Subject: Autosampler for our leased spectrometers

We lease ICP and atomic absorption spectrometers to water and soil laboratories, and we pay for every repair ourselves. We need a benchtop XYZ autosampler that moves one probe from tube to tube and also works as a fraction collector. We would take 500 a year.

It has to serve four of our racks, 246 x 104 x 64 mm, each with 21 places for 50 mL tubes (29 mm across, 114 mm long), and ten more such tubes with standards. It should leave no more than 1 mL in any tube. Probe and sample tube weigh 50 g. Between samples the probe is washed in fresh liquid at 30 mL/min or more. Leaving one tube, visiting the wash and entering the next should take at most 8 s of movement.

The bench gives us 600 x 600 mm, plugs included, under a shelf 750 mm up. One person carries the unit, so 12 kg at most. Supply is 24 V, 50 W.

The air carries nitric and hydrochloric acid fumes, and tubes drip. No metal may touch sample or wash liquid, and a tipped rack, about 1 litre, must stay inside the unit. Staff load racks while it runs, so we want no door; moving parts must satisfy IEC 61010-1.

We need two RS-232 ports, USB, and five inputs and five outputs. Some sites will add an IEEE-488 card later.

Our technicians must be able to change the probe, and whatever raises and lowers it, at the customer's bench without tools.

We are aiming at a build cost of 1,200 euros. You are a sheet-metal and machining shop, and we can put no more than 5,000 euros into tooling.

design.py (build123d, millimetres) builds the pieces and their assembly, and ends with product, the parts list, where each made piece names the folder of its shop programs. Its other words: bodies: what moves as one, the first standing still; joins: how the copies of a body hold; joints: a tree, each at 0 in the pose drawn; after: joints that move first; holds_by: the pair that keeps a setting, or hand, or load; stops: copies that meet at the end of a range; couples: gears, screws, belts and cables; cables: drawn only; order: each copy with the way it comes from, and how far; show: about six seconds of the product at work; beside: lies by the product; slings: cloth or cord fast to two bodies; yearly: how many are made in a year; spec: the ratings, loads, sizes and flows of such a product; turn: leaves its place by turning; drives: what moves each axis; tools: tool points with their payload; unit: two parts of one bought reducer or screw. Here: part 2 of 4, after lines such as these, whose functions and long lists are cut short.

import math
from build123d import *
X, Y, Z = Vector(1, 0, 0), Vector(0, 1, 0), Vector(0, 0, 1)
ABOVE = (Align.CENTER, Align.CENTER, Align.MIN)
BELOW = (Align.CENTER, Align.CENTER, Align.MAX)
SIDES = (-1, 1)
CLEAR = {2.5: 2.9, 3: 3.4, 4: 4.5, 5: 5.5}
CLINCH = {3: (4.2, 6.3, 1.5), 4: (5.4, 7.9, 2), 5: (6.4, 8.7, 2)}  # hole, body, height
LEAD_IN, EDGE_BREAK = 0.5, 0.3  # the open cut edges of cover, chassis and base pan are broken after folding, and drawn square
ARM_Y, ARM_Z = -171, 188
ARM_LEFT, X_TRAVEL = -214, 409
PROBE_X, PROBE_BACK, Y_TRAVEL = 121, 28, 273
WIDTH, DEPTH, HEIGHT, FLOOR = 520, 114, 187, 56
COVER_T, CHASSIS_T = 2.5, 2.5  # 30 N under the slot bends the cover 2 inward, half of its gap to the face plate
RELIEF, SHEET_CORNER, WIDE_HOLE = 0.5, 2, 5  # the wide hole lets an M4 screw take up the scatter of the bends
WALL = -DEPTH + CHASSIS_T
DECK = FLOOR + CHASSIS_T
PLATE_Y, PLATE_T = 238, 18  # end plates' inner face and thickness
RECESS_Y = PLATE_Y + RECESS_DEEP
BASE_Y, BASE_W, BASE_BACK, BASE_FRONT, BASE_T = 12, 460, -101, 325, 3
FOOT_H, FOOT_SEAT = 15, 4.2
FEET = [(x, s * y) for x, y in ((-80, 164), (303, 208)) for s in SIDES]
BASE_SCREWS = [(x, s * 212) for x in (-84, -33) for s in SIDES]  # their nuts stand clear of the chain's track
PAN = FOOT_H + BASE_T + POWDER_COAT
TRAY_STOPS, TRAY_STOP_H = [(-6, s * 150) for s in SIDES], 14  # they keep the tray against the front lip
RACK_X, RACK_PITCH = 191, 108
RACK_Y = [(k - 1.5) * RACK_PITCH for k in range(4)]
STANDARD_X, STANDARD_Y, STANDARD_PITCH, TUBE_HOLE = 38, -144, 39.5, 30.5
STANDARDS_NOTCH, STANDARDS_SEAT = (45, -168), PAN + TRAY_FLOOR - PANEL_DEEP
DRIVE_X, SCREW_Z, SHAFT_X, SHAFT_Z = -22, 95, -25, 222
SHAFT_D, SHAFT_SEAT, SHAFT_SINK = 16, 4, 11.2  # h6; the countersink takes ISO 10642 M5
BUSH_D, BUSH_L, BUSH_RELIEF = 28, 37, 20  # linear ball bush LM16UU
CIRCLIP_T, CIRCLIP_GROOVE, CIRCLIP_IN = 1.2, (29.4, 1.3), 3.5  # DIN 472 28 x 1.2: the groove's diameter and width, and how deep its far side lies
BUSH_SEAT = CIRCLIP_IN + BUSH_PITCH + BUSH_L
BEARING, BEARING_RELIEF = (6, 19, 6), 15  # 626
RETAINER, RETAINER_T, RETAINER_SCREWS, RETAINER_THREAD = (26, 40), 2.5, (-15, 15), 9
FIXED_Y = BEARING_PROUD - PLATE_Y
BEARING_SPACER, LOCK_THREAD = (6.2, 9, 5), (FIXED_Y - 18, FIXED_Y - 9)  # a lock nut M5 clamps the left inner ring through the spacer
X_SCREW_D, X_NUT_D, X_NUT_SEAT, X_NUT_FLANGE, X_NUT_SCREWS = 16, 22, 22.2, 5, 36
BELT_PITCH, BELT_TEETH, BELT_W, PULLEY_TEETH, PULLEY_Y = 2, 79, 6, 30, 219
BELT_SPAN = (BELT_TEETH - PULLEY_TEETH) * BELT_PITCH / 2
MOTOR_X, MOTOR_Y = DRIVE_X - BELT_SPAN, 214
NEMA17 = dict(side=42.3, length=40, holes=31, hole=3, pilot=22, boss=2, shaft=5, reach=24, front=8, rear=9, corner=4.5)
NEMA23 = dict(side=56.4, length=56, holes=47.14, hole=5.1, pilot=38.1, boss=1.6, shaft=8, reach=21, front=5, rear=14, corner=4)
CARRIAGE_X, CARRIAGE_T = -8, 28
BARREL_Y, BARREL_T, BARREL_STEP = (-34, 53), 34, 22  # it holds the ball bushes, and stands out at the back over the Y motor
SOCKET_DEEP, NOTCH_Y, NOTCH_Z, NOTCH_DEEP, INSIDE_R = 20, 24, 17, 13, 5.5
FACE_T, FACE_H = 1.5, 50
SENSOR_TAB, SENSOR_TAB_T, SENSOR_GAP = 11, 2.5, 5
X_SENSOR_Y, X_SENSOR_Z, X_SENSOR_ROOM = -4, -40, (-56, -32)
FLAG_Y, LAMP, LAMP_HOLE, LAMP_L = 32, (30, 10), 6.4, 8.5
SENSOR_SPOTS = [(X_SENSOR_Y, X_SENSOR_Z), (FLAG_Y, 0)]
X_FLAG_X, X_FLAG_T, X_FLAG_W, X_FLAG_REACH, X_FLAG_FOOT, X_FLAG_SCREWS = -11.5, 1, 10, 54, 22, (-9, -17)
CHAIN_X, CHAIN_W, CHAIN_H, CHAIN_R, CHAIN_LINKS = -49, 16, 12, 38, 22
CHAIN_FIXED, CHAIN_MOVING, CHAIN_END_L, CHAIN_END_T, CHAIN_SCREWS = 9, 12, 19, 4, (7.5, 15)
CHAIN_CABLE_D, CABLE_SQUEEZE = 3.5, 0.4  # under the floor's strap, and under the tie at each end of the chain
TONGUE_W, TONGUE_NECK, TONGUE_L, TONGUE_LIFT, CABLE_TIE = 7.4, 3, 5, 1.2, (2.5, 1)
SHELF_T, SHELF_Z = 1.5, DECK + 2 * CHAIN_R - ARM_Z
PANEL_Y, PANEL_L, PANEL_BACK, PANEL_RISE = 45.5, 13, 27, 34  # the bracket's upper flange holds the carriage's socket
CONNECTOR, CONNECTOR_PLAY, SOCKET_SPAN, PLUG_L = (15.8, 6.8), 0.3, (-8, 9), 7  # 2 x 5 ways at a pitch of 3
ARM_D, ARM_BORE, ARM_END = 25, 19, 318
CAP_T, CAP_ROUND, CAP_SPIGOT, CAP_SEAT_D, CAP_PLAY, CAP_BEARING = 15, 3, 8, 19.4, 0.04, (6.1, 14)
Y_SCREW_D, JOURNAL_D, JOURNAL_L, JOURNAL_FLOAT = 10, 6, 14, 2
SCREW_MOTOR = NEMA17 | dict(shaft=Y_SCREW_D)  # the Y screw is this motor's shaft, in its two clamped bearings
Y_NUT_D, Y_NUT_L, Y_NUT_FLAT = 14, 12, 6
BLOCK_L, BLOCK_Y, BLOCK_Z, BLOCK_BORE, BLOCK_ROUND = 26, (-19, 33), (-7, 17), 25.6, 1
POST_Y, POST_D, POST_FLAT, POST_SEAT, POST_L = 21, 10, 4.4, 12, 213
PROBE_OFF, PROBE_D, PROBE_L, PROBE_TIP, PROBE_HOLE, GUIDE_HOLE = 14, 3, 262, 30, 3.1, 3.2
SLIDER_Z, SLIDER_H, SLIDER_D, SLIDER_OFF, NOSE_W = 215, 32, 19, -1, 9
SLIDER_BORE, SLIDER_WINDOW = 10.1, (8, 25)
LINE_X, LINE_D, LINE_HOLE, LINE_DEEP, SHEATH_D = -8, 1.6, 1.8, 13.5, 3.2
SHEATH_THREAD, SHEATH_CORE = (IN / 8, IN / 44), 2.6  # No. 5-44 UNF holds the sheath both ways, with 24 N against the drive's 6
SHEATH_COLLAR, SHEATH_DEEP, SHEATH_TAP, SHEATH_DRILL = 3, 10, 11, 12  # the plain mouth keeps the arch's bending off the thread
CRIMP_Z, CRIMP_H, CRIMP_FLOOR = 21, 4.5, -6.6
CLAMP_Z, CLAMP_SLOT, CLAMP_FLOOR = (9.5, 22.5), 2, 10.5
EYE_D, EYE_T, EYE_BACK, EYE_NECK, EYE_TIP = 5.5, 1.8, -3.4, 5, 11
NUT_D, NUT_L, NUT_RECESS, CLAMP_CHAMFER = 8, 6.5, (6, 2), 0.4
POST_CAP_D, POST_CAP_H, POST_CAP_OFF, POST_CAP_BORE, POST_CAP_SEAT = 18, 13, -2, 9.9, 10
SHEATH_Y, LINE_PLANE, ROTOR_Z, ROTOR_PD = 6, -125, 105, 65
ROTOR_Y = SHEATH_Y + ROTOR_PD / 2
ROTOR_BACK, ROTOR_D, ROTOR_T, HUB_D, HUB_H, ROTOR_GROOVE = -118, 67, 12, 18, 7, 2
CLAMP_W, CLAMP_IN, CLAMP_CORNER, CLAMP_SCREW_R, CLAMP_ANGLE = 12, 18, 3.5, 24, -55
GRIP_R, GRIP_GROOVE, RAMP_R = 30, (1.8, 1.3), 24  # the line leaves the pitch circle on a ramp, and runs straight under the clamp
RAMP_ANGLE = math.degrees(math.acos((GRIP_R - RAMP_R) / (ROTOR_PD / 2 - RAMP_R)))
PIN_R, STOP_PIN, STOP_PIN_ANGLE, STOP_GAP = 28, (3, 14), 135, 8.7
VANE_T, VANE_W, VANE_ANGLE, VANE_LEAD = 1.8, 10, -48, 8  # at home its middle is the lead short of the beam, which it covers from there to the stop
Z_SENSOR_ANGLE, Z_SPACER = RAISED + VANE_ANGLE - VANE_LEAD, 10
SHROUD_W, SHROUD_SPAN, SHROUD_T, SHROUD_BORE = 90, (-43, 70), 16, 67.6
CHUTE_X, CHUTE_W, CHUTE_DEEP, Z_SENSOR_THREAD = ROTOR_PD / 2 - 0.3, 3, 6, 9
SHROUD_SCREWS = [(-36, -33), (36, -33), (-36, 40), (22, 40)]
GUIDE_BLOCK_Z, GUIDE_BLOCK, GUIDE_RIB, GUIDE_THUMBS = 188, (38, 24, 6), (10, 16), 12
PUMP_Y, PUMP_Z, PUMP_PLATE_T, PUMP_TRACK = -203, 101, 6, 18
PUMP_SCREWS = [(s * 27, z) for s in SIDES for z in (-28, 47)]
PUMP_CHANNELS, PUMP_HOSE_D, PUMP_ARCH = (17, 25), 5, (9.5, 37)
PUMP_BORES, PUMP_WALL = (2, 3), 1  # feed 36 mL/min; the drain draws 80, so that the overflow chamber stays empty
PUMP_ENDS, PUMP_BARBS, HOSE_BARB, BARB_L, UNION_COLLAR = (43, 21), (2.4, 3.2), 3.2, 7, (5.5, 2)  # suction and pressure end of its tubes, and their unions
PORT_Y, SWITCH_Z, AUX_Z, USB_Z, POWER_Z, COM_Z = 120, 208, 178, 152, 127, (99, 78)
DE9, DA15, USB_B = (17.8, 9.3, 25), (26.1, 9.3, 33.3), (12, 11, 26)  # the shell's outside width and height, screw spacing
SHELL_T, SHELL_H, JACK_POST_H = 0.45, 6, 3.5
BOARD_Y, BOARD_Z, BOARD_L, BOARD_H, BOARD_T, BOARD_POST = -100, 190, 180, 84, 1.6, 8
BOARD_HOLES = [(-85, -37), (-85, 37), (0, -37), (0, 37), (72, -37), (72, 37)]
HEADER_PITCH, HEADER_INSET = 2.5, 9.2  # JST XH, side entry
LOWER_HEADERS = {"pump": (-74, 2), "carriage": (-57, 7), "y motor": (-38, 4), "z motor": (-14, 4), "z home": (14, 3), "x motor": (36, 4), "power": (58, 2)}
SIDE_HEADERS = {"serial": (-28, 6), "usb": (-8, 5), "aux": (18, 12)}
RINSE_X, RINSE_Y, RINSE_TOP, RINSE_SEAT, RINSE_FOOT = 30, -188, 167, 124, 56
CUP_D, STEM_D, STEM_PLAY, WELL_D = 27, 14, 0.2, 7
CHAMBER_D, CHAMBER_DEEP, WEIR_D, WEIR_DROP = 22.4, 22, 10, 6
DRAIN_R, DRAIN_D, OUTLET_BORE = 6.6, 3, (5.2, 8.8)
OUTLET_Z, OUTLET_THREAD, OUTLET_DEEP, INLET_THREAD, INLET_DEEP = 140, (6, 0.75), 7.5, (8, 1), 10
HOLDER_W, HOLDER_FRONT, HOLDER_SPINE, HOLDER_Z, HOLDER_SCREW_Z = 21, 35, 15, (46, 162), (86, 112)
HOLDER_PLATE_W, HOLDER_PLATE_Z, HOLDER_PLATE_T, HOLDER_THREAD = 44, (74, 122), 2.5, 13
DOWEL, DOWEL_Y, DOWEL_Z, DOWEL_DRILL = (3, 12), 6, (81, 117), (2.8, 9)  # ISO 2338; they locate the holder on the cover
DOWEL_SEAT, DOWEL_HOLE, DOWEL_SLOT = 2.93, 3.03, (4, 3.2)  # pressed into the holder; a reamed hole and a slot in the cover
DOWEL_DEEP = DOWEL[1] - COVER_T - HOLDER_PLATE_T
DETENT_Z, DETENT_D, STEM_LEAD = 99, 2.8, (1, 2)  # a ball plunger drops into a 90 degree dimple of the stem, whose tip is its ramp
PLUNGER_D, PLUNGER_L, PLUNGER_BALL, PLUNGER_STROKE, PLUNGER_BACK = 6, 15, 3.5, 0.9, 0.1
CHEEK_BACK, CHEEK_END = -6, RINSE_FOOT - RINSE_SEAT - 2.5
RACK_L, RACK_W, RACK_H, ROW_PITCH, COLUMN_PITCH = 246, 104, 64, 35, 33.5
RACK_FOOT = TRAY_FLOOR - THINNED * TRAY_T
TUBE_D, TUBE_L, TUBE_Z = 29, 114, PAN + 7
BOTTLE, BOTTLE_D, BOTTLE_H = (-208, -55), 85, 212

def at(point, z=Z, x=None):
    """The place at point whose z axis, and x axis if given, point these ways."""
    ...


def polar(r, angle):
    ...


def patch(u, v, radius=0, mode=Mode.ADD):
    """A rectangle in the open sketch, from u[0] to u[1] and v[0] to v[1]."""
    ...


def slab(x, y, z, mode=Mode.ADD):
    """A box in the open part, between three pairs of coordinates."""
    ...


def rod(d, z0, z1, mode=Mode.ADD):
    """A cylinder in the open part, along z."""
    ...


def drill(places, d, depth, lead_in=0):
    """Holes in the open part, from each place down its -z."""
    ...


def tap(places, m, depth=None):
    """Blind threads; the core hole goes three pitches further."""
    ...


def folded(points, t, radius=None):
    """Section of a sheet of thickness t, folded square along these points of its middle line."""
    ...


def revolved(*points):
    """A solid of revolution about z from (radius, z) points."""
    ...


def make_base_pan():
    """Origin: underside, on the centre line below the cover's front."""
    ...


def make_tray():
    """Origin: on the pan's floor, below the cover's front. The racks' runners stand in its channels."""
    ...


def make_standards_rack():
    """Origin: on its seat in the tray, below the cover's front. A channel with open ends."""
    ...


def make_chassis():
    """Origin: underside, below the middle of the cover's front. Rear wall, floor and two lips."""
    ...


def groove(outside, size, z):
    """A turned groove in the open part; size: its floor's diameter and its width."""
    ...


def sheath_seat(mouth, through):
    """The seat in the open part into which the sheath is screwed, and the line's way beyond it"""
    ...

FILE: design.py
def make_post_cap():
    """Origin: the post's axis on its underside."""
    with BuildPart() as cap:
        with Locations((POST_CAP_OFF, 0, 0)):
            rod(POST_CAP_D, 0, POST_CAP_H)
        chamfer(cap.edges().filter_by(GeomType.CIRCLE), LEAD_IN)
        drill([at((0, 0, 0), -Z)], POST_CAP_BORE, POST_CAP_SEAT, EDGE_BREAK)  # 0.06 under the post, before its knurl
        sheath_seat((LINE_X, 0, POST_CAP_H), POST_CAP_H)
    return cap.part


def make_z_slider():
    """Origin: the post's axis on its underside."""
    across = (-SLIDER_D, SLIDER_D)
    with BuildPart() as slider:
        with BuildSketch() as outline:
            with Locations((SLIDER_OFF, 0)):
                Circle(SLIDER_D / 2)
            SlotCenterPoint((PROBE_OFF / 2, 0), (PROBE_OFF, 0), NOSE_W)
            fillet(outline.vertices().filter_by_position(Axis.X, 5, 10), 5.5)
        extrude(amount=SLIDER_H)
        chamfer(slider.faces().filter_by(Axis.Z).edges(), LEAD_IN)
        drill([(0, 0, SLIDER_H), at((0, 0, 0), -Z, X)], SLIDER_BORE, SLIDER_H, EDGE_BREAK)
        drill([(PROBE_OFF, 0, SLIDER_H)], PROBE_HOLE, SLIDER_H)
        drill([(LINE_X, 0, SLIDER_H)], LINE_HOLE, LINE_DEEP)
        with BuildSketch(Plane.XZ):
            with Locations((0, SLIDER_H / 2)):
                SlotOverall(SLIDER_WINDOW[1], SLIDER_WINDOW[0], rotation=90)
        extrude(amount=SLIDER_D, both=True, mode=Mode.SUBTRACT)
        slab((-SLIDER_D, CRIMP_FLOOR), across, (CRIMP_Z, CRIMP_Z + CRIMP_H), Mode.SUBTRACT)
        for z in CLAMP_Z:
            slab((CLAMP_FLOOR, 2 * PROBE_OFF), across, (z - CLAMP_SLOT / 2, z + CLAMP_SLOT / 2), Mode.SUBTRACT)
    return slider.part


def make_clamp_eye():
    """Origin: the middle of its eye. Its nut draws the probe against the wall of the slider's hole."""
    with BuildPart() as eye:
        rod(EYE_D, EYE_BACK, EYE_NECK)
        for s in SIDES:
            slab((s * EYE_T / 2, s * EYE_D), (-EYE_D, EYE_D), (EYE_BACK, EYE_NECK), Mode.SUBTRACT)
        rod(3, EYE_NECK, EYE_TIP)  # M3
        chamfer(eye.edges().group_by(Axis.Z)[-1], CLAMP_CHAMFER)
        drill([at((EYE_T / 2, 0, 0), X)], PROBE_HOLE, EYE_T)
    return eye.part


def make_clamp_nut():
    """Origin: the face that bears on the slider. Knurled, M3."""
    with BuildPart() as nut:
        rod(NUT_D, 0, NUT_L)
        chamfer(nut.edges().filter_by(GeomType.CIRCLE), CLAMP_CHAMFER)
        rod(3, 0, NUT_L, Mode.SUBTRACT)
        drill([at((0, 0, 0), -Z)], *NUT_RECESS)  # clears the eye's neck
    return nut.part


GROOVE_Z = ROTOR_BACK - LINE_PLANE
NOTCH_FLOOR = GROOVE_Z - ROTOR_GROOVE / 2
HUB_SCREW_Z = ROTOR_T + HUB_H / 2
RAMP_CENTRE = polar(ROTOR_PD / 2 - RAMP_R, RAMP_ANGLE)


def make_z_rotor():
    """Origin: its axis on the side of the wall; the clamp lies toward +x"""
    with BuildPart() as rotor:
        rod(ROTOR_D, 0, NOTCH_FLOOR)
        rod(ROTOR_PD - LINE_D, 0, ROTOR_T)
        rod(ROTOR_D, NOTCH_FLOOR + ROTOR_GROOVE, ROTOR_T)
        rod(HUB_D, ROTOR_T, ROTOR_T + HUB_H)
        chamfer(rotor.edges().group_by(Axis.Z)[-1], LEAD_IN)
        drill([at((0, 0, 0), -Z)], NEMA17["shaft"], ROTOR_T + HUB_H, LEAD_IN)
        with BuildSketch(Plane.XY.offset(NOTCH_FLOOR)):
            patch((CLAMP_IN, ROTOR_D), (-CLAMP_W / 2, CLAMP_W / 2), radius=CLAMP_CORNER)
        extrude(amount=ROTOR_T, mode=Mode.SUBTRACT)
        with BuildSketch(Plane((*RAMP_CENTRE, NOTCH_FLOOR))):  # the groove deepens toward the clamp
            Polygon((0, 0), (ROTOR_D, 0), polar(ROTOR_D, RAMP_ANGLE), align=None)
            Circle(RAMP_R - LINE_D / 2, mode=Mode.SUBTRACT)
            patch((RAMP_R - LINE_D / 2, ROTOR_D), (-CLAMP_W / 2, 0))
        extrude(amount=ROTOR_GROOVE, mode=Mode.SUBTRACT)
        drill([(CLAMP_SCREW_R, 0, ROTOR_T)], 3, ROTOR_T)  # M3
        drill([at((0, HUB_D / 2, HUB_SCREW_Z), Y)], 3, HUB_D / 2)  # M3
        drill([(*polar(PIN_R, STOP_PIN_ANGLE), ROTOR_T)], STOP_PIN[0], ROTOR_T)
        with BuildSketch(Plane.XY.offset(ROTOR_T).rotated((0, 0, VANE_ANGLE))):  # the home sensor's vane
            Circle(PIN_R + VANE_T / 2)
            Circle(PIN_R - VANE_T / 2, mode=Mode.SUBTRACT)
            patch((0, ROTOR_D), (-VANE_W / 2, VANE_W / 2), mode=Mode.INTERSECT)
        extrude(amount=HUB_H)
    return rotor.part


def make_line_clamp():
    """Origin: its screw hole, on the heel. Heel and lip trap the line in a groove 0.3 lower than it is thick"""
    nose, high = ROTOR_D / 2 - 0.4 - CLAMP_SCREW_R, ROTOR_T - NOTCH_FLOOR
    with BuildPart() as clamp:
        with BuildSketch():
            patch((CLAMP_IN + 0.2 - CLAMP_SCREW_R, nose), (0.2 - CLAMP_W / 2, CLAMP_W / 2 - 0.2), radius=CLAMP_CORNER)
        extrude(amount=high)
        slab([GRIP_R - CLAMP_SCREW_R + s * GRIP_GROOVE[0] / 2 for s in SIDES], (-CLAMP_W, CLAMP_W), (0, GRIP_GROOVE[1]), Mode.SUBTRACT)
        drill([(0, 0, high)], CLEAR[3], high)
    return clamp.part


def make_rotor_shroud():
    """Origin: the rotor's axis on the rear wall. Its bore keeps the pushed line in the groove"""
    with BuildPart() as shroud:
        with BuildSketch():
            patch((-SHROUD_W / 2, SHROUD_W / 2), SHROUD_SPAN, radius=4)
        extrude(amount=SHROUD_T)
        drill([(0, 0, SHROUD_T)], SHROUD_BORE, SHROUD_T, LEAD_IN)
        with BuildSketch(Plane.XY.offset(SHROUD_T)):  # the line comes down this channel
            SlotCenterPoint((CHUTE_X, SHROUD_SPAN[1]), (CHUTE_X, 0), CHUTE_W)
        extrude(amount=-CHUTE_DEEP, mode=Mode.SUBTRACT)
        drill([(u, v, SHROUD_T) for u, v in SHROUD_SCREWS], CLEAR[3], SHROUD_T)
        tap([(*polar(PIN_R + SENSOR_TAB, Z_SENSOR_ANGLE), SHROUD_T)], 3, Z_SENSOR_THREAD)
    return shroud.part


def make_guide_block():
    """Origin: its middle, on the rear wall. It stays on the sheath when the Z unit comes off"""
    wide, high, ear = GUIDE_BLOCK
    mouth = at((0, high / 2, -DEPTH - LINE_PLANE), Y)
    with BuildPart() as block:
        with BuildSketch():
            RectangleRounded(wide, high, 3)
        extrude(amount=ear)
        Box(GUIDE_RIB[0], high, GUIDE_RIB[1], align=ABOVE)
        drill([(s * GUIDE_THUMBS, 0, ear) for s in SIDES], CLEAR[3], ear)
        sheath_seat(mouth, high)
    return block.part


# ---------------------------------------------------------------- rinse station

def make_rinse_station():
    """Origin: under the cup. Liquid rises in the well, spills over the weir and drains through the chamber's floor to the side."""
    top, foot = RINSE_TOP - RINSE_SEAT, RINSE_FOOT - RINSE_SEAT
    outlet = at((0, -CUP_D / 2, OUTLET_Z - RINSE_SEAT), -Y)
    with BuildPart() as station:
        rod(CUP_D, 0, top)
        rod(STEM_D - STEM_PLAY, foot, 0)
        chamfer(station.edges().group_by(Axis.Z)[-1], LEAD_IN)
        chamfer(station.edges().group_by(Axis.Z)[0], *STEM_LEAD, reference=station.faces().sort_by(Axis.Z)[0])
        with Locations(at(((STEM_PLAY - STEM_D) / 2, 0, DETENT_Z - RINSE_SEAT), X)):
            Cone(DETENT_D, 0, DETENT_D, mode=Mode.SUBTRACT)
        rod(CHAMBER_D, top - CHAMBER_DEEP, top, Mode.SUBTRACT)
        rod(WEIR_D, 0, top - WEIR_DROP)
        rod(WELL_D, foot, top, Mode.SUBTRACT)
        rod(INLET_THREAD[0], foot, foot + INLET_DEEP, Mode.SUBTRACT)  # M8 x 1
        drill([outlet], OUTLET_THREAD[0], OUTLET_DEEP)  # M6 x 0.75
        drill([outlet], *OUTLET_BORE)
        drill([(0, -DRAIN_R, top)], DRAIN_D, RINSE_TOP - OUTLET_Z)
    return station.part


def make_rinse_holder():
    """Origin: the station's axis on its seat. The inlet barb passes down the open front and turns in under the left cheek, until the detent catches."""
    back, front = HOLDER_PLATE_T - RINSE_X, HOLDER_FRONT - RINSE_X
    low, high = (z - RINSE_SEAT for z in HOLDER_Z)
    across = (-HOLDER_W / 2, HOLDER_W / 2)
    with BuildPart() as holder:
        slab((back, front), across, (low, 0))
        slab((back, HOLDER_SPINE - RINSE_X), across, (0, high))
        drill([(0, 0, 0)], STEM_D, -low)
        with BuildSketch(Plane.XZ):
            patch((CHEEK_BACK, STEM_D), (2 * low, CHEEK_END), radius=3)
        extrude(amount=HOLDER_W, mode=Mode.SUBTRACT)
        tap([at((back, 0, z - RINSE_SEAT), -X) for z in HOLDER_SCREW_Z], 4, HOLDER_THREAD)
        drill([at((back, 0, DETENT_Z - RINSE_SEAT), -X)], PLUNGER_D, -back)  # M6
        drill([at((back, DOWEL_Y, z - RINSE_SEAT), -X) for z in DOWEL_Z], DOWEL_SEAT, DOWEL_DEEP + RELIEF, EDGE_BREAK)
        drill([at((back, DOWEL_Y, z - RINSE_SEAT), -X) for z in DOWEL_Z], *DOWEL_DRILL)
    return holder.part


def make_holder_plate():
    """Origin: on the cover, level with the station's seat. It spreads the holder's load."""
    with BuildPart() as plate:
        with BuildSketch():
            patch((-HOLDER_PLATE_W / 2, HOLDER_PLATE_W / 2), [z - RINSE_SEAT for z in HOLDER_PLATE_Z], radius=SHEET_CORNER)
        extrude(amount=HOLDER_PLATE_T)
        drill([(0, z - RINSE_SEAT, HOLDER_PLATE_T) for z in HOLDER_SCREW_Z], CLEAR[4], HOLDER_PLATE_T)
        drill([(DOWEL_Y, z - RINSE_SEAT, HOLDER_PLATE_T) for z in DOWEL_Z], CLEAR[3], HOLDER_PLATE_T)
    return plate.part


# ---------------------------------------------------------------- standard parts

def hexagon(across, z0, z1, mode=Mode.ADD):
    """A hexagonal prism in the open part."""
    with BuildSketch(Plane.XY.offset(z0)) as outline:
        RegularPolygon(across / 2, 6, major_radius=False)
    extrude(outline.sketch, amount=z1 - z0, mode=mode)


def shank(m, length):
    """The (radius, z) points of a screw's shank."""
    return (0, -length), (0.38 * m, -length), (m / 2, 0.12 * m - length), (m / 2, 0)


def make_cap_screw(m, length):
    """ISO 4762"""
    head, key = {3: (5.5, 2.5), 4: (7, 3), 5: (8.5, 4)}[m]
    with BuildPart() as screw:
        add(revolved(*shank(m, length), (head / 2, 0), (head / 2, 0.9 * m), (0.45 * head, m), (0, m)))
        hexagon(key, 0.45 * m, m, Mode.SUBTRACT)
    return screw.part


def make_pan_screw(m, length):
    """ISO 7045"""
    head, high = {2.5: (5, 2.1), 3: (5.6, 2.4), 4: (8, 3.1)}[m]
    with BuildPart() as screw:
        add(revolved(*shank(m, length), (head / 2, 0), (head / 2, high), (0, high)))
        fillet(screw.edges().group_by(Axis.Z)[-1], 0.55 * high)
        with Locations((0, 0, high)):
            for turn in (0, 90):
                Box(0.9 * m, 0.2 * m, 0.6 * high, rotation=(0, 0, turn), align=BELOW, mode=Mode.SUBTRACT)
    return screw.part


def make_button_screw(m, length):
    """ISO 7380"""
    head, high, key = {3: (5.7, 1.65, 2), 4: (7.6, 2.2, 2.5)}[m]
    with BuildPart() as screw:
        with BuildSketch(Plane.XZ):
            with BuildLine():
                Polyline((0.22 * head, high), (0, high), *shank(m, length), (head / 2, 0), (head / 2, 0.15 * high))
                RadiusArc((0.22 * head, high), (head / 2, 0.15 * high), 0.6 * head)
            make_face()
        revolve(axis=Axis.Z)
        hexagon(key, 0.4 * high, high, Mode.SUBTRACT)
    return screw.part


def make_countersunk_screw(m, length):
    """ISO 10642. Origin: the top of its head."""
    with BuildPart() as screw:
        add(revolved(*shank(m, length)[:-1], (m / 2, -0.62 * m), (1.12 * m, 0), (0, 0)))
        hexagon({3: 2, 5: 3}[m], -0.4 * m, 0, Mode.SUBTRACT)
    return screw.part


def make_wafer_screw():
    """M4 x 10."""
    with BuildPart() as screw:
        add(revolved(*shank(4, 10), (4, 0), (4, 0.4), (3.5, 0.9), (0, 0.9)))
        with Locations((0, 0, 0.9)):
            for turn in (0, 90):
                Box(3.4, 0.8, 1.8, rotation=(0, 0, turn), align=BELOW, mode=Mode.SUBTRACT)
    return screw.part


def make_set_screw(m, length):
    """ISO 4026"""
    with BuildPart() as screw:
        add(revolved(*shank(m, length), (0, 0)))
        hexagon({2.5: 1.3, 3: 1.5, 5: 2.5}[m], -0.39 * length, 0, Mode.SUBTRACT)
    return screw.part


def make_thumbscrew(m, length, high):
    with BuildPart() as screw:
        add(revolved(*shank(m, length), (4, 0), (5, 1), (5, high - 1), (4, high), (0, high)))
        with PolarLocations(5.1, 18):  # straight knurl
            Box(0.6, 0.6, high, rotation=(0, 0, 45), align=ABOVE, mode=Mode.SUBTRACT)
    return screw.part


def make_jack_post():
    with BuildPart() as post:
        add(revolved(*shank(3, 5), (0, 0)))
        hexagon(4.75, 0, JACK_POST_H)
        rod(2.5, -1, JACK_POST_H, Mode.SUBTRACT)
    return post.part


def make_nut(m, across, high):
    with BuildPart() as nut:
        hexagon(across, 0, high)
        rod(m, 0, high, Mode.SUBTRACT)
    return nut.part


def make_lock_nut(m):
    """ISO 10511"""
    across, flats, high = {4: (7, 3.2, 5), 5: (8, 4.7, 6.2)}[m]
    with BuildPart() as nut:
        add(make_nut(m, across, flats))
        add(revolved((m / 2, flats), (across / 2 - 0.2, flats), (0.4 * across, high), (m / 2, high)))
    return nut.part


def make_clinch_nut(m):
    hole, body, high = CLINCH[m]
    return revolved((m / 2, -0.9), (hole / 2, -0.9), (hole / 2, 0), (body / 2, 0), (body / 2, high), (m / 2, high))


def make_ring(bore, outside, high):
    """Washers, spacers, standoffs and tubes."""
    return revolved((bore / 2, 0), (outside / 2, 0), (outside / 2, high), (bore / 2, high))


def make_bearing_ring(inner):
    """The balls are drawn as a collar on the inner ring"""
    bore, outside, wide = BEARING
    seat, gap = (bore / 2, 0) if inner else (outside / 2, 0.03)
    land, track, edge = 4.6 + gap, 5.2 + gap, 1.5 - gap
    return revolved((seat, 0), (land, 0), (land, edge), (track, edge), (track, wide - edge), (land, wide - edge), (land, wide), (seat, wide))


def make_dowel(d, length):
    """ISO 2338"""
    with BuildPart() as pin:
        rod(d, 0, length)
        chamfer(pin.edges().filter_by(GeomType.CIRCLE), 0.1 * d)
    return pin.part


def make_grooved_pin(d, length):
    """ISO 8740. The ridges beside its three grooves bite into a drilled hole."""
    with BuildPart() as pin:
        add(make_dowel(d, length))
        with PolarLocations(d / 2, 3):
            Box(0.2 * d, 0.2 * d, length, rotation=(0, 0, 45), align=ABOVE, mode=Mode.SUBTRACT)
    return pin.part


def make_carriage_bush():
    """Linear ball bush LM16UU; its balls and seals are left off"""
    with BuildPart() as bush:
        rod(BUSH_D, 0, BUSH_L)
        chamfer(bush.edges().filter_by(GeomType.CIRCLE), 0.4)
        for s in SIDES:
            groove(BUSH_D, (27, 1.6), BUSH_L / 2 + s * 12.45)
        rod(SHAFT_D + 0.04, 0, BUSH_L, Mode.SUBTRACT)
    return bush.part


def make_circlip():
    """DIN 472 28 x 1.2, sprung into its groove."""
    r = CIRCLIP_GROOVE[0] / 2
    with BuildPart() as clip:
        with BuildSketch():
            Circle(r)
            with Locations((0, -0.5)):
                Circle(r - 2.4, mode=Mode.SUBTRACT)
            with Locations(*[polar(r - 2.6, s * 24 - 90) for s in SIDES]):  # eyes for the pliers
                Circle(2.2)
                Circle(1, mode=Mode.SUBTRACT)
            patch((-3, 3), (-2 * r, 0), mode=Mode.SUBTRACT)
        extrude(amount=CIRCLIP_T)
    return clip.part


def make_plunger_body():
    """Origin: its nose, from which the ball stands out toward +z."""
    with BuildPart() as body:
        rod(PLUNGER_D, -PLUNGER_L, 0)
        chamfer(body.edges().filter_by(GeomType.CIRCLE), LEAD_IN)
        rod(PLUNGER_BALL - 0.1, -0.2, 0, Mode.SUBTRACT)  # the lip keeps the ball
        rod(PLUNGER_BALL + 0.1, -9.2, -0.2, Mode.SUBTRACT)  # room for the spring
        hexagon(3, -PLUNGER_L, 2.4 - PLUNGER_L, Mode.SUBTRACT)
    return body.part


def make_plunger_ball():
    with BuildPart() as ball:
        Sphere(PLUNGER_BALL / 2)
    return ball.part


def make_foot():
    with BuildPart() as foot:
        Cone(8.5, 10, FOOT_H, align=BELOW)
        fillet(foot.edges().group_by(Axis.Z)[0], 1.5)
        rod(4.3, -FOOT_H, 0, Mode.SUBTRACT)
        rod(9, -FOOT_H, -FOOT_SEAT, Mode.SUBTRACT)
    return foot.part


def make_grommet():
    t = CHASSIS_T
    return revolved((1.5, -t - 1.5), (4.5, -t - 1.5), (4.5, -t), (3, -t), (3, 0), (4.5, 0), (4.5, 1.5), (1.5, 1.5))


# ---------------------------------------------------------------- bought units

def stepper_block(size, z0, z1, scalloped):
    with BuildPart() as block:
        with Locations((0, 0, z0)):
            Box(size["side"], size["side"], z1 - z0, align=ABOVE)
        chamfer(block.edges().filter_by(Axis.Z), size["corner"])
        if scalloped:  # room for the screws' heads
            with BuildSketch(Plane.XY.offset(z0)):
                with PolarLocations(size["holes"] / math.sqrt(2) + 10, 4, 45):
                    SlotCenterToCenter(20, 9.6)
            extrude(amount=z1 - z0, mode=Mode.SUBTRACT)
    return block.part


def make_stepper_caps(size):
    """Origin: the flange's face; the leads leave at -y."""
    through, length = size is NEMA23, size["length"]
    with BuildPart() as caps:
        add(stepper_block(size, -size["front"], 0, False))
        rod(size["pilot"], 0, size["boss"])
        rod(size["shaft"] + 0.2, 1 - size["front"], size["boss"], Mode.SUBTRACT)
        drill(GridLocations(size["holes"], size["holes"], 2, 2).locations, size["hole"], size["front"] if through else 4.5)
        add(stepper_block(size, -length, size["rear"] - length, through))
        slab((-4, 4), (-size["side"] / 2 - 3, 0), (2 - length, 8 - length))
    return caps.part


def make_stepper_stator(size):
    return stepper_block(size, size["rear"] - size["length"], -size["front"], size is NEMA23)


def make_stepper_shaft(size):
    d, reach = size["shaft"], size["reach"]
    with BuildPart() as shaft:
        rod(d, 1.2 - size["front"], reach)
        chamfer(shaft.edges().group_by(Axis.Z)[-1], 0.06 * d)
        slab((-d, d), (d / 2 - 0.5, d), (reach - 15, reach), Mode.SUBTRACT)
    return shaft.part


PULLEY_R = PULLEY_TEETH * BELT_PITCH / (2 * math.pi)


def make_pulley():
    """GT2, 30 teeth, bore 8. Origin: the hub's end."""
    with BuildPart() as pulley:
        with BuildSketch(Plane.XY.offset(8)):
            Circle(PULLEY_R - 0.254)
            with PolarLocations(PULLEY_R - 0.4, PULLEY_TEETH):
                Circle(0.62, mode=Mode.SUBTRACT)
        extrude(amount=7)
        rod(16, 0, 7)
        rod(22, 7, 8)
        rod(22, 15, 16)
        rod(8, 0, 16, Mode.SUBTRACT)
        drill([at(way * 8 + Z * 3.5, way) for way in (X, Y)], 4, 8)
    return pulley.part


def make_pulley_screws():
    """One bears on the shaft's flat, one on its round."""
    with BuildPart() as screws:
        for way, start in ((X, 4), (Y, 3.5)):
            with Locations(at(way * start + Z * 3.5, way)):
                rod(4, 0, 3)
            with BuildSketch(Plane(way * (start + 3) + Z * 3.5, z_dir=way)):
                RegularPolygon(1, 6, major_radius=False)
            extrude(amount=-1.5, mode=Mode.SUBTRACT)
    return screws.part


def make_belt():
    """GT2, 6 wide. Origin: the first pulley's axis. The teeth in mesh are left off"""
    land = PULLEY_R - 0.254
    with BuildPart() as belt:
        with BuildSketch():
            with Locations((BELT_SPAN / 2, 0)):
                SlotCenterToCenter(BELT_SPAN, 2 * (PULLEY_R + 0.376))
                SlotCenterToCenter(BELT_SPAN, 2 * land, mode=Mode.SUBTRACT)
                with GridLocations(BELT_PITCH, 2 * land - 0.5, int(BELT_SPAN / BELT_PITCH) - 4, 2):
                    Rectangle(1.1, 0.9)
        extrude(amount=BELT_W / 2, both=True)
    return belt.part


def make_x_screw():
    """Rolled and coated, bought with its journals. Origin: its middle"""
    with BuildPart() as screw:
        rod(BEARING[0], LOCK_THREAD[1], PLATE_Y + BEARING[2])
        chamfer(screw.edges().filter_by(GeomType.CIRCLE), EDGE_BREAK)
        rod(5, *LOCK_THREAD)  # M5
        chamfer(screw.edges().group_by(Axis.Z)[0], LEAD_IN)
        rod(8, FIXED_Y, PLATE_Y)
        rod(X_SCREW_D, FIXED_Y + RETAINER_T + 3, PULLEY_Y)
        slab((-4, 4), (3.5, 4), (PULLEY_Y, PULLEY_Y + 8), Mode.SUBTRACT)
    return screw.part


def make_x_nut():
    """Origin: the flange's seat"""
    with BuildPart() as nut:
        rod(46, -X_NUT_FLANGE, 0)
        Box(26, 46, 20, mode=Mode.INTERSECT)
        rod(X_NUT_D, 0, 27)
        rod(X_SCREW_D + 0.1, -X_NUT_FLANGE, 27, Mode.SUBTRACT)
        drill([(0, s * X_NUT_SCREWS / 2, 0) for s in SIDES], CLEAR[4], X_NUT_FLANGE)
    return nut.part


def make_y_screw():
    """The Y motor's shaft; its journal floats in the arm's cap. Origin: the motor's face"""
    shoulder = ARM_END - CAP_SPIGOT - JOURNAL_FLOAT - CARRIAGE_X + CARRIAGE_T
    with BuildPart() as screw:
        rod(Y_SCREW_D, 1.2 - SCREW_MOTOR["front"], shoulder)
        rod(JOURNAL_D, shoulder, shoulder + JOURNAL_L)
        chamfer(screw.edges().group_by(Axis.Z)[-1], LEAD_IN)
    return screw.part

def make_y_nut():
    """Bought with the notch in which a set screw stands. Origin: its middle"""
    with BuildPart() as nut:
        rod(Y_NUT_D + 0.1, -Y_NUT_L / 2, Y_NUT_L / 2)
        rod(Y_SCREW_D + 0.1, -Y_NUT_L / 2, Y_NUT_L / 2, Mode.SUBTRACT)
        slab((-Y_NUT_D, Y_NUT_D), (Y_NUT_FLAT, Y_NUT_D), (-1.5, 1.5), Mode.SUBTRACT)
    return nut.part


def make_home_switch():
    """Slotted optical switch. Origin: under its slot; the screw tab lies toward +x"""
    with BuildPart() as switch:
        with BuildSketch():
            SlotCenterPoint((SENSOR_TAB / 2, 0), (SENSOR_TAB, 0), 6.4)
        extrude(amount=SENSOR_TAB_T)
        Box(12.6, 6.4, 11, align=ABOVE)
        slab((-SENSOR_GAP / 2, SENSOR_GAP / 2), (-4, 4), (3, 11), Mode.SUBTRACT)
        drill([(SENSOR_TAB, 0, SENSOR_TAB_T)], 3.2, SENSOR_TAB_T)
    return switch.part


def snap_wedges(half, panel, wide):
    """Two wedges in the open part, on the sides at x = -half and half, which catch above a panel that lies on z = 0."""
    with BuildSketch(Plane.XZ) as wedges:
        Polygon((half - 0.5, panel), (half + 0.6, panel), (half - 0.5, panel + 5), align=None)
        mirror(about=Plane.YZ)
    extrude(wedges.sketch, amount=wide / 2, both=True)


def make_lamp():
    """Origin: under its bezel's rim; the lens points to -z."""
    with BuildPart() as lamp:
        rod(5, -3.5, LAMP_L)
        fillet(lamp.edges().group_by(Axis.Z)[0], 2.35)
    return lamp.part


def make_lamp_bezel():
    body = LAMP_HOLE - 0.2
    with BuildPart() as bezel:
        rod(8, -1.5, 0)
        chamfer(bezel.edges().group_by(Axis.Z)[0], LEAD_IN)
        rod(body, 0, LAMP_L)
        snap_wedges(body / 2, FACE_T, 1.5)
        rod(5, -1.5, LAMP_L, Mode.SUBTRACT)
    return bezel.part


def plug_nose(play):
    """The section of the chain plug's nose; the cut corners are its key."""
    with BuildSketch() as nose:
        Rectangle(*[side - 2 + play for side in CONNECTOR])
        chamfer(nose.vertices().group_by(Axis.Y)[-1], 1)
    return nose.sketch


def make_carriage_socket():
    """Origin: on its flange, under the panel; its contacts are left off"""
    (long, wide), (mouth, top) = CONNECTOR, SOCKET_SPAN
    with BuildPart() as socket:
        slab((-long / 2, long / 2), (-wide / 2, wide / 2), (mouth, top))
        Box(long + 4, wide, 1.5, align=BELOW)
        snap_wedges(long / 2, SHELF_T, 4)
        with BuildSketch(Plane.YZ):  # catch for the plug's latch
            Polygon((-wide / 2, mouth + 1), (-wide / 2, mouth + 3.5), (-wide / 2 - 0.7, mouth + 3.5), align=None)
        extrude(amount=1.5, both=True)
        with BuildSketch(Plane.XY.offset(mouth)):
            add(plug_nose(0.2))
        extrude(amount=PLUG_L, mode=Mode.SUBTRACT)
    return socket.part


def make_chain_plug():
    """Origin: its shoulder, on the socket's mouth"""
    long, wide = CONNECTOR
    with BuildPart() as plug:
        Box(long, wide, PLUG_L, align=BELOW)
        extrude(plug_nose(0), amount=PLUG_L - 0.2)
        with BuildSketch(Plane((0, -wide / 2, 0), x_dir=-Y, z_dir=-X)):  # thumb latch: root, arm and hook
            patch((0, 1), (-PLUG_L, 2 - PLUG_L))
            patch((1, 2), (-PLUG_L, 5))
            patch((0.1, 1), (3.5, 5))
        extrude(amount=1.5, both=True)
    return plug.part


CHAIN_STRAIGHT = CHAIN_FIXED - ARM_LEFT - CHAIN_MOVING
CHAIN_UPPER = (ARM_Y - ARM_LEFT) / 2
CHAIN_LOWER = CHAIN_STRAIGHT - CHAIN_UPPER


def chain_point(s):
    """y and z of the chain's middle line, s from its fixed end."""
    turn = min(max(s - CHAIN_LOWER, 0) / CHAIN_R, math.pi)
    beyond = max(s - CHAIN_LOWER - math.pi * CHAIN_R, 0)
    return Vector(beyond - min(s, CHAIN_LOWER) - CHAIN_R * math.sin(turn), CHAIN_H / 2 + CHAIN_R * (1 - math.cos(turn)))


def make_cable_chain():
    """Origin: under its fixed end"""
    length = CHAIN_STRAIGHT + math.pi * CHAIN_R
    pivots = [chain_point(k * length / CHAIN_LINKS) for k in range(CHAIN_LINKS + 1)]
    links = [Location((a + b) / 2, (0, 0, math.degrees(math.atan2((b - a).Y, (b - a).X)))) for a, b in zip(pivots, pivots[1:])]
    pitch = length / CHAIN_LINKS
    with BuildPart() as chain:
        with BuildSketch(Plane.YZ.offset(CHAIN_W / 2 - 2)):  # side plates and their hinges
            with Locations(*links):
                Rectangle(pitch - 3, CHAIN_H)
            with Locations(*pivots):
                Circle(4)
        extrude(amount=2)
        mirror(about=Plane.YZ)
        with BuildSketch(Plane.YZ):  # cross bars
            with Locations(*links):
                with GridLocations(0, CHAIN_H - 1.5, 1, 2):
                    Rectangle(6, 1.5)
        extrude(amount=CHAIN_W / 2 - 1, both=True)
    return chain.part


def make_chain_end():
    """Origin: under its hinge. The cables are tied down on its tongue"""
    neck, high = CHAIN_END_L + TONGUE_NECK, (TONGUE_LIFT, CHAIN_END_T)
    with BuildPart() as end:
        slab((-CHAIN_W / 2, CHAIN_W / 2), (0, CHAIN_END_L), (0, CHAIN_H))
        slab((2 - CHAIN_W / 2, CHAIN_W / 2 - 2), (0, CHAIN_END_L), (CHAIN_END_T, CHAIN_H), Mode.SUBTRACT)
        slab((-TONGUE_W / 2, TONGUE_W / 2), (CHAIN_END_L, neck), high)
        slab((2 - CHAIN_W / 2, CHAIN_W / 2 - 2), (neck, CHAIN_END_L + TONGUE_L), high)
        drill([at((CHAIN_W / 2, 0, CHAIN_H / 2), X)], 8, CHAIN_W)
        drill([(0, y, CHAIN_END_T) for y in CHAIN_SCREWS], CLEAR[3], CHAIN_END_T, 1.66)  # for ISO 10642 M3
    return end.part


def make_cable_tie():
    """Drawn tight round a chain end's tongue and both cables, its tail cut off. Origin: as the chain end's"""
    (wide, t), top = CABLE_TIE, CHAIN_END_T + CHAIN_CABLE_D - CABLE_SQUEEZE
    middle = CHAIN_END_L + TONGUE_NECK / 2
    with BuildPart() as tie:
        with BuildSketch(Plane.XZ.offset(-middle)):
            patch((-TONGUE_W / 2 - t, TONGUE_W / 2 + t), (TONGUE_LIFT - t, top + t), radius=t)
            patch((-TONGUE_W / 2, TONGUE_W / 2), (TONGUE_LIFT, top), mode=Mode.SUBTRACT)
        extrude(amount=wide / 2, both=True)
        with Locations((0, middle, top)):
            Box(5, 4.7, 3.6, align=ABOVE)
    return tie.part


def d_shell(size, inset=0):
    """The outline of a D-sub's shell, so far inside the pin shell's outside."""
    w, h, _ = size
    corner = 3
    with BuildSketch() as shell:
        Trapezoid(w - 2 * corner, h - 2 * corner, 80, rotation=180)
        offset(amount=corner - inset)
    return shell.sketch


def d_pins(size):
    upper = round(size[0] / 3.3)
    return [((k - (n - 1) / 2) * 2.77, y) for n, y in ((upper, 1.42), (upper - 1, -1.42)) for k in range(n)]


def make_port(size):
    """Panel socket. Origin: the flange's face; the shell points to +z."""
    w, h, screws = size
    with BuildPart() as port:
        with BuildSketch():
            RectangleRounded(screws + 6, h + 3.3, 1.5)
        extrude(amount=-3)
        with BuildSketch():
            RectangleRounded(w, h, 1.5)
        extrude(amount=-13)
        with BuildSketch():
            if size is USB_B:
                RectangleRounded(w, h, 1.5)
                Rectangle(8.5, 7.8, mode=Mode.SUBTRACT)
                Rectangle(5.6, 3.2)
            else:
                add(d_shell(size))
                add(d_shell(size, SHELL_T), mode=Mode.SUBTRACT)
                with Locations(*d_pins(size)):
                    Circle(0.5)
        extrude(amount=SHELL_H)
        drill([(s * screws / 2, 0, 0) for s in SIDES], 3, 3)
    return port.part


def make_serial_plug():
    """Origin: the hood's face."""
    with BuildPart() as plug:
        for z, w, h in ((0, 32, 15), (24, 32, 15), (42, 15, 12)):
            with BuildSketch(Plane.XY.offset(z)):
                RectangleRounded(w, h, 3)
        loft(ruled=True)
        rod(9, 42, 50)
        with BuildSketch():  # the socket shell enters the port's
            add(d_shell(DE9, SHELL_T + 0.25))
            with Locations(*d_pins(DE9)):
                Circle(0.5, mode=Mode.SUBTRACT)
        extrude(amount=0.2 - SHELL_H)
        with GridLocations(DE9[2], 0, 2, 1):
            rod(2.5, -3, 0)
    return plug.part


def make_power_socket():
    with BuildPart() as socket:
        rod(12, -14, 0)
        rod(13.8, 0, 2)
        rod(6.3, -8, 2, Mode.SUBTRACT)
        rod(2.45, -8, 1)
        for y in (-4, 0, 4):
            slab((-1.1, 1.1), (y - 0.2, y + 0.2), (-18.5, -14))
    return socket.part


def make_power_plug():
    """5.5 x 2.5 barrel. Origin: its shoulder."""
    return revolved((0, -0.5), (1.225, -0.5), (1.225, -9.5), (2.75, -9.5), (2.75, 0), (7, 0), (7.5, 22), (6, 34), (4, 37), (3, 52), (0, 52))


def make_switch_housing():
    """Origin: under its rim."""
    with BuildPart() as housing:
        with BuildSketch():
            RectangleRounded(21, 15, 1)
        extrude(amount=2)
        Box(18.9, 12.7, 12.5, align=BELOW)
        with BuildSketch(Plane.XZ):  # snap wedges
            Polygon((9.4, -2.2), (9.4, -8.1), (10.15, -2.9), align=None)
            mirror(about=Plane.YZ)
        extrude(amount=2.9, both=True)
        slab((-8.45, 8.45), (-5.65, 5.65), (-4.6, 2), Mode.SUBTRACT)
        drill([at((0, 6.1, 1), Y)], 1.3, 12.2)
        for x in (0, 7):
            slab((x - 0.4, x + 0.4), (-2.4, 2.4), (-20, -12.5))
    return housing.part


def make_switch_rocker():
    """Origin: its pivot."""
    with BuildPart() as rocker:
        with BuildSketch(Plane.XZ):
            Circle(8.3)
            Polygon((0, 1.3), (-8.3, 2.8), (-8.3, -2), (8.3, -2), (8.3, 2.8), align=None, mode=Mode.INTERSECT)
        extrude(amount=5.5, both=True)
        Cylinder(0.6, 12.1, rotation=(90, 0, 0))
    return rocker.part


def make_power_supply():
    with BuildPart() as supply:
        Box(54, 125, 32, align=ABOVE)
        fillet(supply.edges(), 4)
    return supply.part


def make_main_board():
    """Origin: middle of its underside"""
    with BuildPart() as board:
        Box(BOARD_L, BOARD_H, BOARD_T, align=ABOVE)
        drill([(u, v, BOARD_T) for u, v in BOARD_HOLES], 3.2, BOARD_T)
    return board.part


def make_header(ways):
    """JST XH side-entry header with its keyed plug. Origin: middle of the pin row; the leads leave at -y."""
    half = (ways - 1) * HEADER_PITCH / 2
    with BuildPart() as header:
        slab((-half - 2.45, half + 2.45), (-HEADER_INSET, 2.3), (0, 6.1))
        slab((-half - 1.6, half + 1.6), (-HEADER_INSET - 2.5, 0), (0.9, 5.1))
        slab((-half, half), (-HEADER_INSET, -4), (5.1, 6.1), Mode.SUBTRACT)
    return header.part


def make_cable_strap():
    """Nylon clip that squeezes the chain's cables on the floor. Origin: under its screw"""
    high = CHAIN_CABLE_D - CABLE_SQUEEZE + 0.5
    with BuildPart() as strap:
        with BuildSketch(Plane.XZ):
            add(folded([(5, 0.5), (-3.8, 0.5), (-3.8, high), (-16.8, high), (-16.8, 0.3)], 1, 0.5))
        extrude(amount=5, both=True)
        drill([(0, 0, 1)], CLEAR[3], 1)
    return strap.part


def make_earth_lug():
    with BuildPart() as lug:
        rod(6, 0, 0.8)
        slab((0, 9), (-1.5, 1.5), (0, 0.8))
        with Locations(at((6, 0, 1.6), X)):
            rod(3.2, 0, 7)
        rod(3.2, 0, 0.8, Mode.SUBTRACT)
    return lug.part


PUMP_SHELF = (29, 33)
PUMP_OUTLET = PUMP_TRACK + 2 * PUMP_ARCH[0]


def make_pump_plate():
    """Origin of all pump parts: the pump's axis on the rear wall, z outward, y up."""
    with BuildPart() as plate:
        with BuildSketch():
            patch((-34, 34), (-37, 54), radius=4)
        extrude(amount=PUMP_PLATE_T)
        drill([(u, v, PUMP_PLATE_T) for u, v in PUMP_SCREWS], CLEAR[3], PUMP_PLATE_T)
        rod(6.2, 0, PUMP_PLATE_T, Mode.SUBTRACT)
    return plate.part


def make_pump_motor():
    return revolved((3.05, 0), (3.05, -8), (0, -8), (0, -52), (14, -52), (14, -20), (16, -20), (16, 0))


def make_pump_head():
    track = PUMP_TRACK + PUMP_HOSE_D / 2 + 0.1
    with BuildPart() as head:
        with BuildSketch(Plane.XY.offset(PUMP_PLATE_T)):
            Circle(26)
            patch((-26, 26), (0, PUMP_SHELF[0]))
        extrude(amount=37)
        with BuildSketch(Plane.XY.offset(PUMP_PLATE_T)):
            Circle(track)
            patch((-track, track), (0, PUMP_SHELF[0]))
        extrude(amount=26, mode=Mode.SUBTRACT)
        rod(6.1, 0, 40, Mode.SUBTRACT)
    return head.part


def make_pump_lid():
    with BuildPart() as lid:
        rod(46, 43, 45.5)
        chamfer(lid.edges().group_by(Axis.Z)[-1], 0.8)
        rod(12, 44.5, 45.5, Mode.SUBTRACT)
    return lid.part


def make_pump_rotor():
    with BuildPart() as rotor:
        rod(6, -7.8, 39.8)
        rod(30, 10, 12)
        rod(30, 29.5, 31.5)
        with PolarLocations(PUMP_TRACK - PUMP_HOSE_D / 2 - 5.05, 3, -90):
            rod(10, 12, 29.5)
    return rotor.part


def make_pump_hoses():
    """Feed hose and drain hose, of one wall thickness, in the bridge that holds their ends; drawn round where the rollers pinch them"""
    r, high = PUMP_ARCH
    with BuildPart() as hoses:
        for z, bore in zip(PUMP_CHANNELS, PUMP_BORES):
            with BuildLine(Plane.XY.offset(z)) as way:
                Line((-PUMP_TRACK, PUMP_ENDS[0]), (-PUMP_TRACK, 0))
                CenterArc((0, 0), PUMP_TRACK, 180, 180)
                Line((PUMP_TRACK, 0), (PUMP_TRACK, high))
                CenterArc((PUMP_TRACK + r, high), r, 180, -180)
                Line((PUMP_OUTLET, high), (PUMP_OUTLET, PUMP_ENDS[1]))
            with BuildSketch(Plane((-PUMP_TRACK, PUMP_ENDS[0], z), z_dir=Y)):
                Circle(bore / 2 + PUMP_WALL)
                Circle(bore / 2, mode=Mode.SUBTRACT)
            sweep(path=way.line)
        with BuildSketch(Plane.XZ.offset(-PUMP_SHELF[1])):
            patch((-23, PUMP_OUTLET + 6), (PUMP_PLATE_T, 32), radius=2)
            for z, bore in zip(PUMP_CHANNELS, PUMP_BORES):
                with Locations(*[(u, z) for u in (-PUMP_TRACK, PUMP_TRACK, PUMP_OUTLET)]):
                    Circle((bore + PUMP_WALL) / 2, mode=Mode.SUBTRACT)
        extrude(amount=PUMP_SHELF[1] - PUMP_SHELF[0])
    return hoses.part


def make_union(barb):
    """Origin: on the end of the pump's tube, which takes this barb; the hose's points to +z"""
    collar, t = UNION_COLLAR
    with BuildPart() as union:
        rod(collar, 0, t)
        for d, place in ((barb, at((0, 0, 0), -Z)), (HOSE_BARB, at((0, 0, t)))):
            with Locations(place):
                add(revolved((0, 0), (d / 2, 0), (d / 2, BARB_L / 2), (0.6 * d, BARB_L / 2), (0.42 * d, BARB_L), (0, BARB_L)))
                rod(0.65 * d, -t / 2, BARB_L, Mode.SUBTRACT)
    return union.part


def make_elbow(thread, stub, rise, reach):
    """Origin: its seat; the barb points to +x. The taper thread (DIN 158) seals wherever the barb is turned to; it is drawn straight"""
    with BuildPart() as elbow:
        rod(thread, -stub, 0)
        hexagon(9, 0, 3)
        rod(7, 3, rise + 3.5)
        fillet(elbow.edges().group_by(Axis.Z)[-1], 1)
        with Locations(at((0, 0, rise), X)):
            add(revolved((0, 0), (2.4, 0), (2.4, reach - 9), (1.7, reach - 9), (1.7, reach - 5), (2.1, reach - 5), (1.5, reach), (0, reach)))
            rod(2.2, -1, reach, Mode.SUBTRACT)
        rod(2.6, -stub, rise + 2, Mode.SUBTRACT)
    return elbow.part


def make_probe_sleeve():
    """Shrunk over the probe's top and the sample tube. Origin: the probe's top."""
    r = PROBE_D / 2
    return revolved((r, -8), (r + 0.3, -8), (r + 0.3, 0.5), (1.1, 2), (0.8, 2), (0.8, 0), (r, 0))


def make_sheath_end():
    """The sheath's threaded end. Origin: the mouth of its seat"""
    with BuildPart() as end:
        rod(SHEATH_D, -SHEATH_COLLAR + SHEATH_THREAD[1], 0)
        rod(SHEATH_THREAD[0], -SHEATH_DEEP, 0)
        rod(LINE_HOLE, -SHEATH_DEEP, 0, Mode.SUBTRACT)
    return end.part


def make_line_crimp():
    """The drive line's end, flattened between the slider's two holes. Origin: the lower shoulder."""
    with BuildPart() as line:
        rod(LINE_D, -2, 0)
        slab((-0.35, 0.35), (-1.4, 1.4), (0, CRIMP_H))
        rod(LINE_D, CRIMP_H, SLIDER_H - CRIMP_Z)
    return line.part


# ---------------------------------------------------------------- what it works on

def make_sample_rack():
    """21 places for 50 mL tubes. Origin: under its middle."""
    half, end = RACK_W / 2, RACK_L / 2
    with BuildPart() as rack:
        for z, opening in ((RACK_FOOT + 3, 0), (35, TUBE_HOLE), (RACK_H - 2.5, TUBE_HOLE)):
            with BuildSketch(Plane.XY.offset(z)):
                Rectangle(RACK_L, RACK_W)
                with GridLocations(ROW_PITCH, COLUMN_PITCH, 7, 3):
                    if opening:
                        Rectangle(opening, opening, mode=Mode.SUBTRACT)
                    else:
                        Circle(6.1, mode=Mode.SUBTRACT)  # seat of the tube's cone
            extrude(amount=2.5)
        for s in SIDES:
            slab((-100, 100), (s * half, s * (half - 6)), (0, RACK_FOOT + 3))  # runner
            for x in (-99, -57, 57, 99):
                slab((x - 8, x + 8), (s * half, s * (half - 2)), (RACK_FOOT + 1, RACK_H))
            with BuildSketch(Plane.YZ.offset(s * end)):  # end panel
                patch((-32, 32), (RACK_FOOT + 3, RACK_H))
                patch((-22, 22), (RACK_FOOT + 8, 32), mode=Mode.SUBTRACT)
            extrude(amount=-2 * s)
        slab((end, end + 8), (-32, 32), (RACK_H - 2.5, RACK_H))  # grip
    return rack.part


def make_sample_tube():
    r = TUBE_D / 2
    return revolved((0, 0), (2.5, 0), (r, 15), (r, TUBE_L), (r - 1.8, TUBE_L), (r - 1.8, TUBE_L - 11), (r - 1, TUBE_L - 12), (r - 1, 15.3), (2.1, 1), (0, 1))


def make_tube_cap():
    """Origin: on the tube's rim."""
    with BuildPart() as cap:
        rod(34.6, -10.5, 1.5)
        fillet(cap.edges().group_by(Axis.Z)[-1], 1)
        rod(TUBE_D, -10.5, 0, Mode.SUBTRACT)
    return cap.part


def make_rinse_bottle():
    """With its cap, hose nipple and dip tube."""
    r = BOTTLE_D / 2
    with BuildPart() as bottle:
        with BuildSketch(Plane.XZ) as half:
            Polygon((0, 0), (r, 0), (r, 162), (17, 180), (17, 188), (20, 188), (20, BOTTLE_H), (5, BOTTLE_H), (3.5, BOTTLE_H + 20), (0, BOTTLE_H + 20), align=None)
            fillet(half.vertices().group_by(Axis.X)[-1], 9)
            Polygon((0, 2), (r - 8, 2), (r - 1.2, 9), (r - 1.2, 159), (15.5, 179), (15.5, BOTTLE_H - 2), (0, BOTTLE_H - 2), align=None, mode=Mode.SUBTRACT)
        revolve(axis=Axis.Z)
        rod(5, 8, BOTTLE_H)
        rod(3, 8, BOTTLE_H + 20, Mode.SUBTRACT)
        drill([(11, 0, BOTTLE_H)], 1.5, 2)  # vent
    return bottle.part


# ---------------------------------------------------------------- places

def behind(y, z, out=0):
    """A place out from the rear wall's outer face: z outward, y up."""
    return at((-DEPTH - out, y, z), -X, -Y)


def inside(y, z, x=WALL):
    """A place that faces forward: z along +x, y up."""
    return at((x, y, z), X, Y)


def tube_spot(rack, column, row):
    return RACK_X + row * ROW_PITCH, BASE_Y + RACK_Y[rack] + column * COLUMN_PITCH


BLOCK_X, PROBE_Y = PROBE_X - PROBE_OFF, ARM_Y + POST_Y
POST_FOOT = ARM_Z + BLOCK_Z[1] - POST_SEAT
POST_CAP_Z = POST_FOOT + POST_L - POST_CAP_SEAT
DRIVE_IN = DRIVE_X - CARRIAGE_X
BOARD_X = BOARD_POST - DEPTH
BASE = Pos(0, BASE_Y, FOOT_H)
CARRIAGE = Pos(CARRIAGE_X, ARM_Y, ARM_Z)
ARM = Pos(0, ARM_Y, ARM_Z)
BLOCK = Pos(BLOCK_X, ARM_Y, ARM_Z)
SLIDER = Pos(BLOCK_X, PROBE_Y, SLIDER_Z)
X_MOTOR = at((MOTOR_X, MOTOR_Y, SCREW_Z), Y, X)
Y_MOTOR = CARRIAGE * at((-CARRIAGE_T, 0, 0), X, Z)
Z_MOTOR = behind(ROTOR_Y, ROTOR_Z, -CHASSIS_T)
ROTOR = behind(ROTOR_Y, ROTOR_Z, -DEPTH - ROTOR_BACK) * Rot(0, 0, CLAMP_ANGLE)
PULLEYS = [at((x, PULLEY_Y, SCREW_Z), Y, X) for x in (MOTOR_X, DRIVE_X)]
BEARINGS = [at((DRIVE_X, FIXED_Y, SCREW_Z), -Y), at((DRIVE_X, PLATE_Y, SCREW_Z), Y)]
RETAINER_SEAT = at((DRIVE_X, FIXED_Y, SCREW_Z), Y, X)
BUSH_FLOOR = at((SHAFT_X, ARM_Y + BARREL_Y[1] - BUSH_SEAT, SHAFT_Z), Y, X)
X_FLAG = Pos(X_FLAG_X, -RECESS_Y, ARM_Z + X_SENSOR_Z)
RIGHT_FLAG = Pos(X_FLAG_X, RECESS_Y, ARM_Z + X_SENSOR_Z) * Rot(0, 0, 180)
X_SENSOR, Y_SENSOR = (CARRIAGE * at((-NOTCH_DEEP, y, z), X, -Z) for y, z in SENSOR_SPOTS)
LAMP_SEAT = CARRIAGE * at((FACE_T, *LAMP), -X, Y)
Z_SENSOR_POST = behind(ROTOR_Y, ROTOR_Z, SHROUD_T) * Rot(0, 0, Z_SENSOR_ANGLE) * Pos(PIN_R + SENSOR_TAB, 0, 0)
CHAIN_ENDS = [Pos(CHAIN_X, CHAIN_FIXED, DECK), Pos(CHAIN_X, ARM_Y + CHAIN_MOVING, ARM_Z + SHELF_Z)]
SOCKET_Z = ARM_Z + SHELF_Z + PANEL_RISE
SOCKET = Pos(CHAIN_X, ARM_Y + PANEL_Y, SOCKET_Z)
SHEATH_MOUTHS = [(BLOCK_X + LINE_X, PROBE_Y, POST_CAP_Z + POST_CAP_H), (LINE_PLANE, SHEATH_Y, GUIDE_BLOCK_Z + GUIDE_BLOCK[1] / 2)]
BOARD = inside(BOARD_Y, BOARD_Z, BOARD_X)
HEADERS = {name: (Pos(u, HEADER_INSET - BOARD_H / 2, BOARD_T), ways) for name, (u, ways) in LOWER_HEADERS.items()}
HEADERS |= {name: (Pos(BOARD_L / 2 - HEADER_INSET, v, BOARD_T) * Rot(0, 0, 90), ways) for name, (v, ways) in SIDE_HEADERS.items()}
SWITCH = behind(PORT_Y, SWITCH_Z) * Rot(0, 0, 90)
RINSE = Pos(RINSE_X, RINSE_Y, RINSE_SEAT)
DETENT = at((RINSE_X - STEM_D / 2 - PLUNGER_BACK, RINSE_Y, DETENT_Z), X)
BALL_SEATED = PLUNGER_BACK + (STEM_PLAY + DETENT_D) / 2 - PLUNGER_BALL / math.sqrt(2)
INLET, OUTLET = (8, 6, 22), (6, 12, 22)  # elbows: thread length, rise, reach
HOSE_X, HOSE_Y = [-DEPTH - z for z in PUMP_CHANNELS], PUMP_Y - PUMP_OUTLET
UNIONS = [(Pos(x, PUMP_Y + PUMP_TRACK, PUMP_Z + PUMP_ENDS[0]), at((x, HOSE_Y, PUMP_Z + PUMP_ENDS[1]), -Z)) for x in HOSE_X]

if __name__ == "__main__":
    cap_m3x8, cap_m4x12 = make_cap_screw(3, 8), make_cap_screw(4, 12)
    pan_m3x6, pan_m3x8, pan_m3x20 = make_pan_screw(3, 6), make_pan_screw(3, 8), make_pan_screw(3, 20)
    pan_m4x10, clinch_m3, clinch_m4 = make_pan_screw(4, 10), make_clinch_nut(3), make_clinch_nut(4)
    stator17 = make_stepper_stator(NEMA17)
    home_switch, black_thumbscrew, jack_post = make_home_switch(), make_thumbscrew(3, 12, 6), make_jack_post()
    rack, tube, tube_cap, pulley = make_sample_rack(), make_sample_tube(), make_tube_cap(), make_pulley()
    assembly = Compound(children=[
        BASE * make_base_pan(),  # Base pan-1
        *[BASE * Pos(x, y, BASE_T) * clinch_m4 for x, y in FEET],  # Foot nut
        *[BASE * Pos(x, y, 0) * make_foot() for x, y in FEET],  # Foot
        *[BASE * at((x, y, -FOOT_SEAT), -Z) * pan_m4x10 for x, y in FEET],  # Foot screw
        *[at((x, BASE_Y + y, FLOOR - BASE_T), -Z) * make_ring(5.3, 10, 1) for x, y in BASE_SCREWS],  # Base washer
        *[at((x, BASE_Y + y, FLOOR - BASE_T - 1), -Z) * make_cap_screw(5, 10) for x, y in BASE_SCREWS],  # Base screw
        *[BASE * Pos(x, y, 0) * make_ring(3, CLINCH[3][0], TRAY_STOP_H) for x, y in TRAY_STOPS],  # Tray stop
        Pos(0, BASE_Y, PAN) * make_tray(),  # Tray-1
        Pos(0, BASE_Y, STANDARDS_SEAT) * make_standards_rack(),  # Standards rack-1

        Pos(0, 0, FLOOR) * make_chassis(),  # Chassis-1
        *[Pos(x, BASE_Y + y, DECK) * make_clinch_nut(5) for x, y in BASE_SCREWS],  # Floor nut
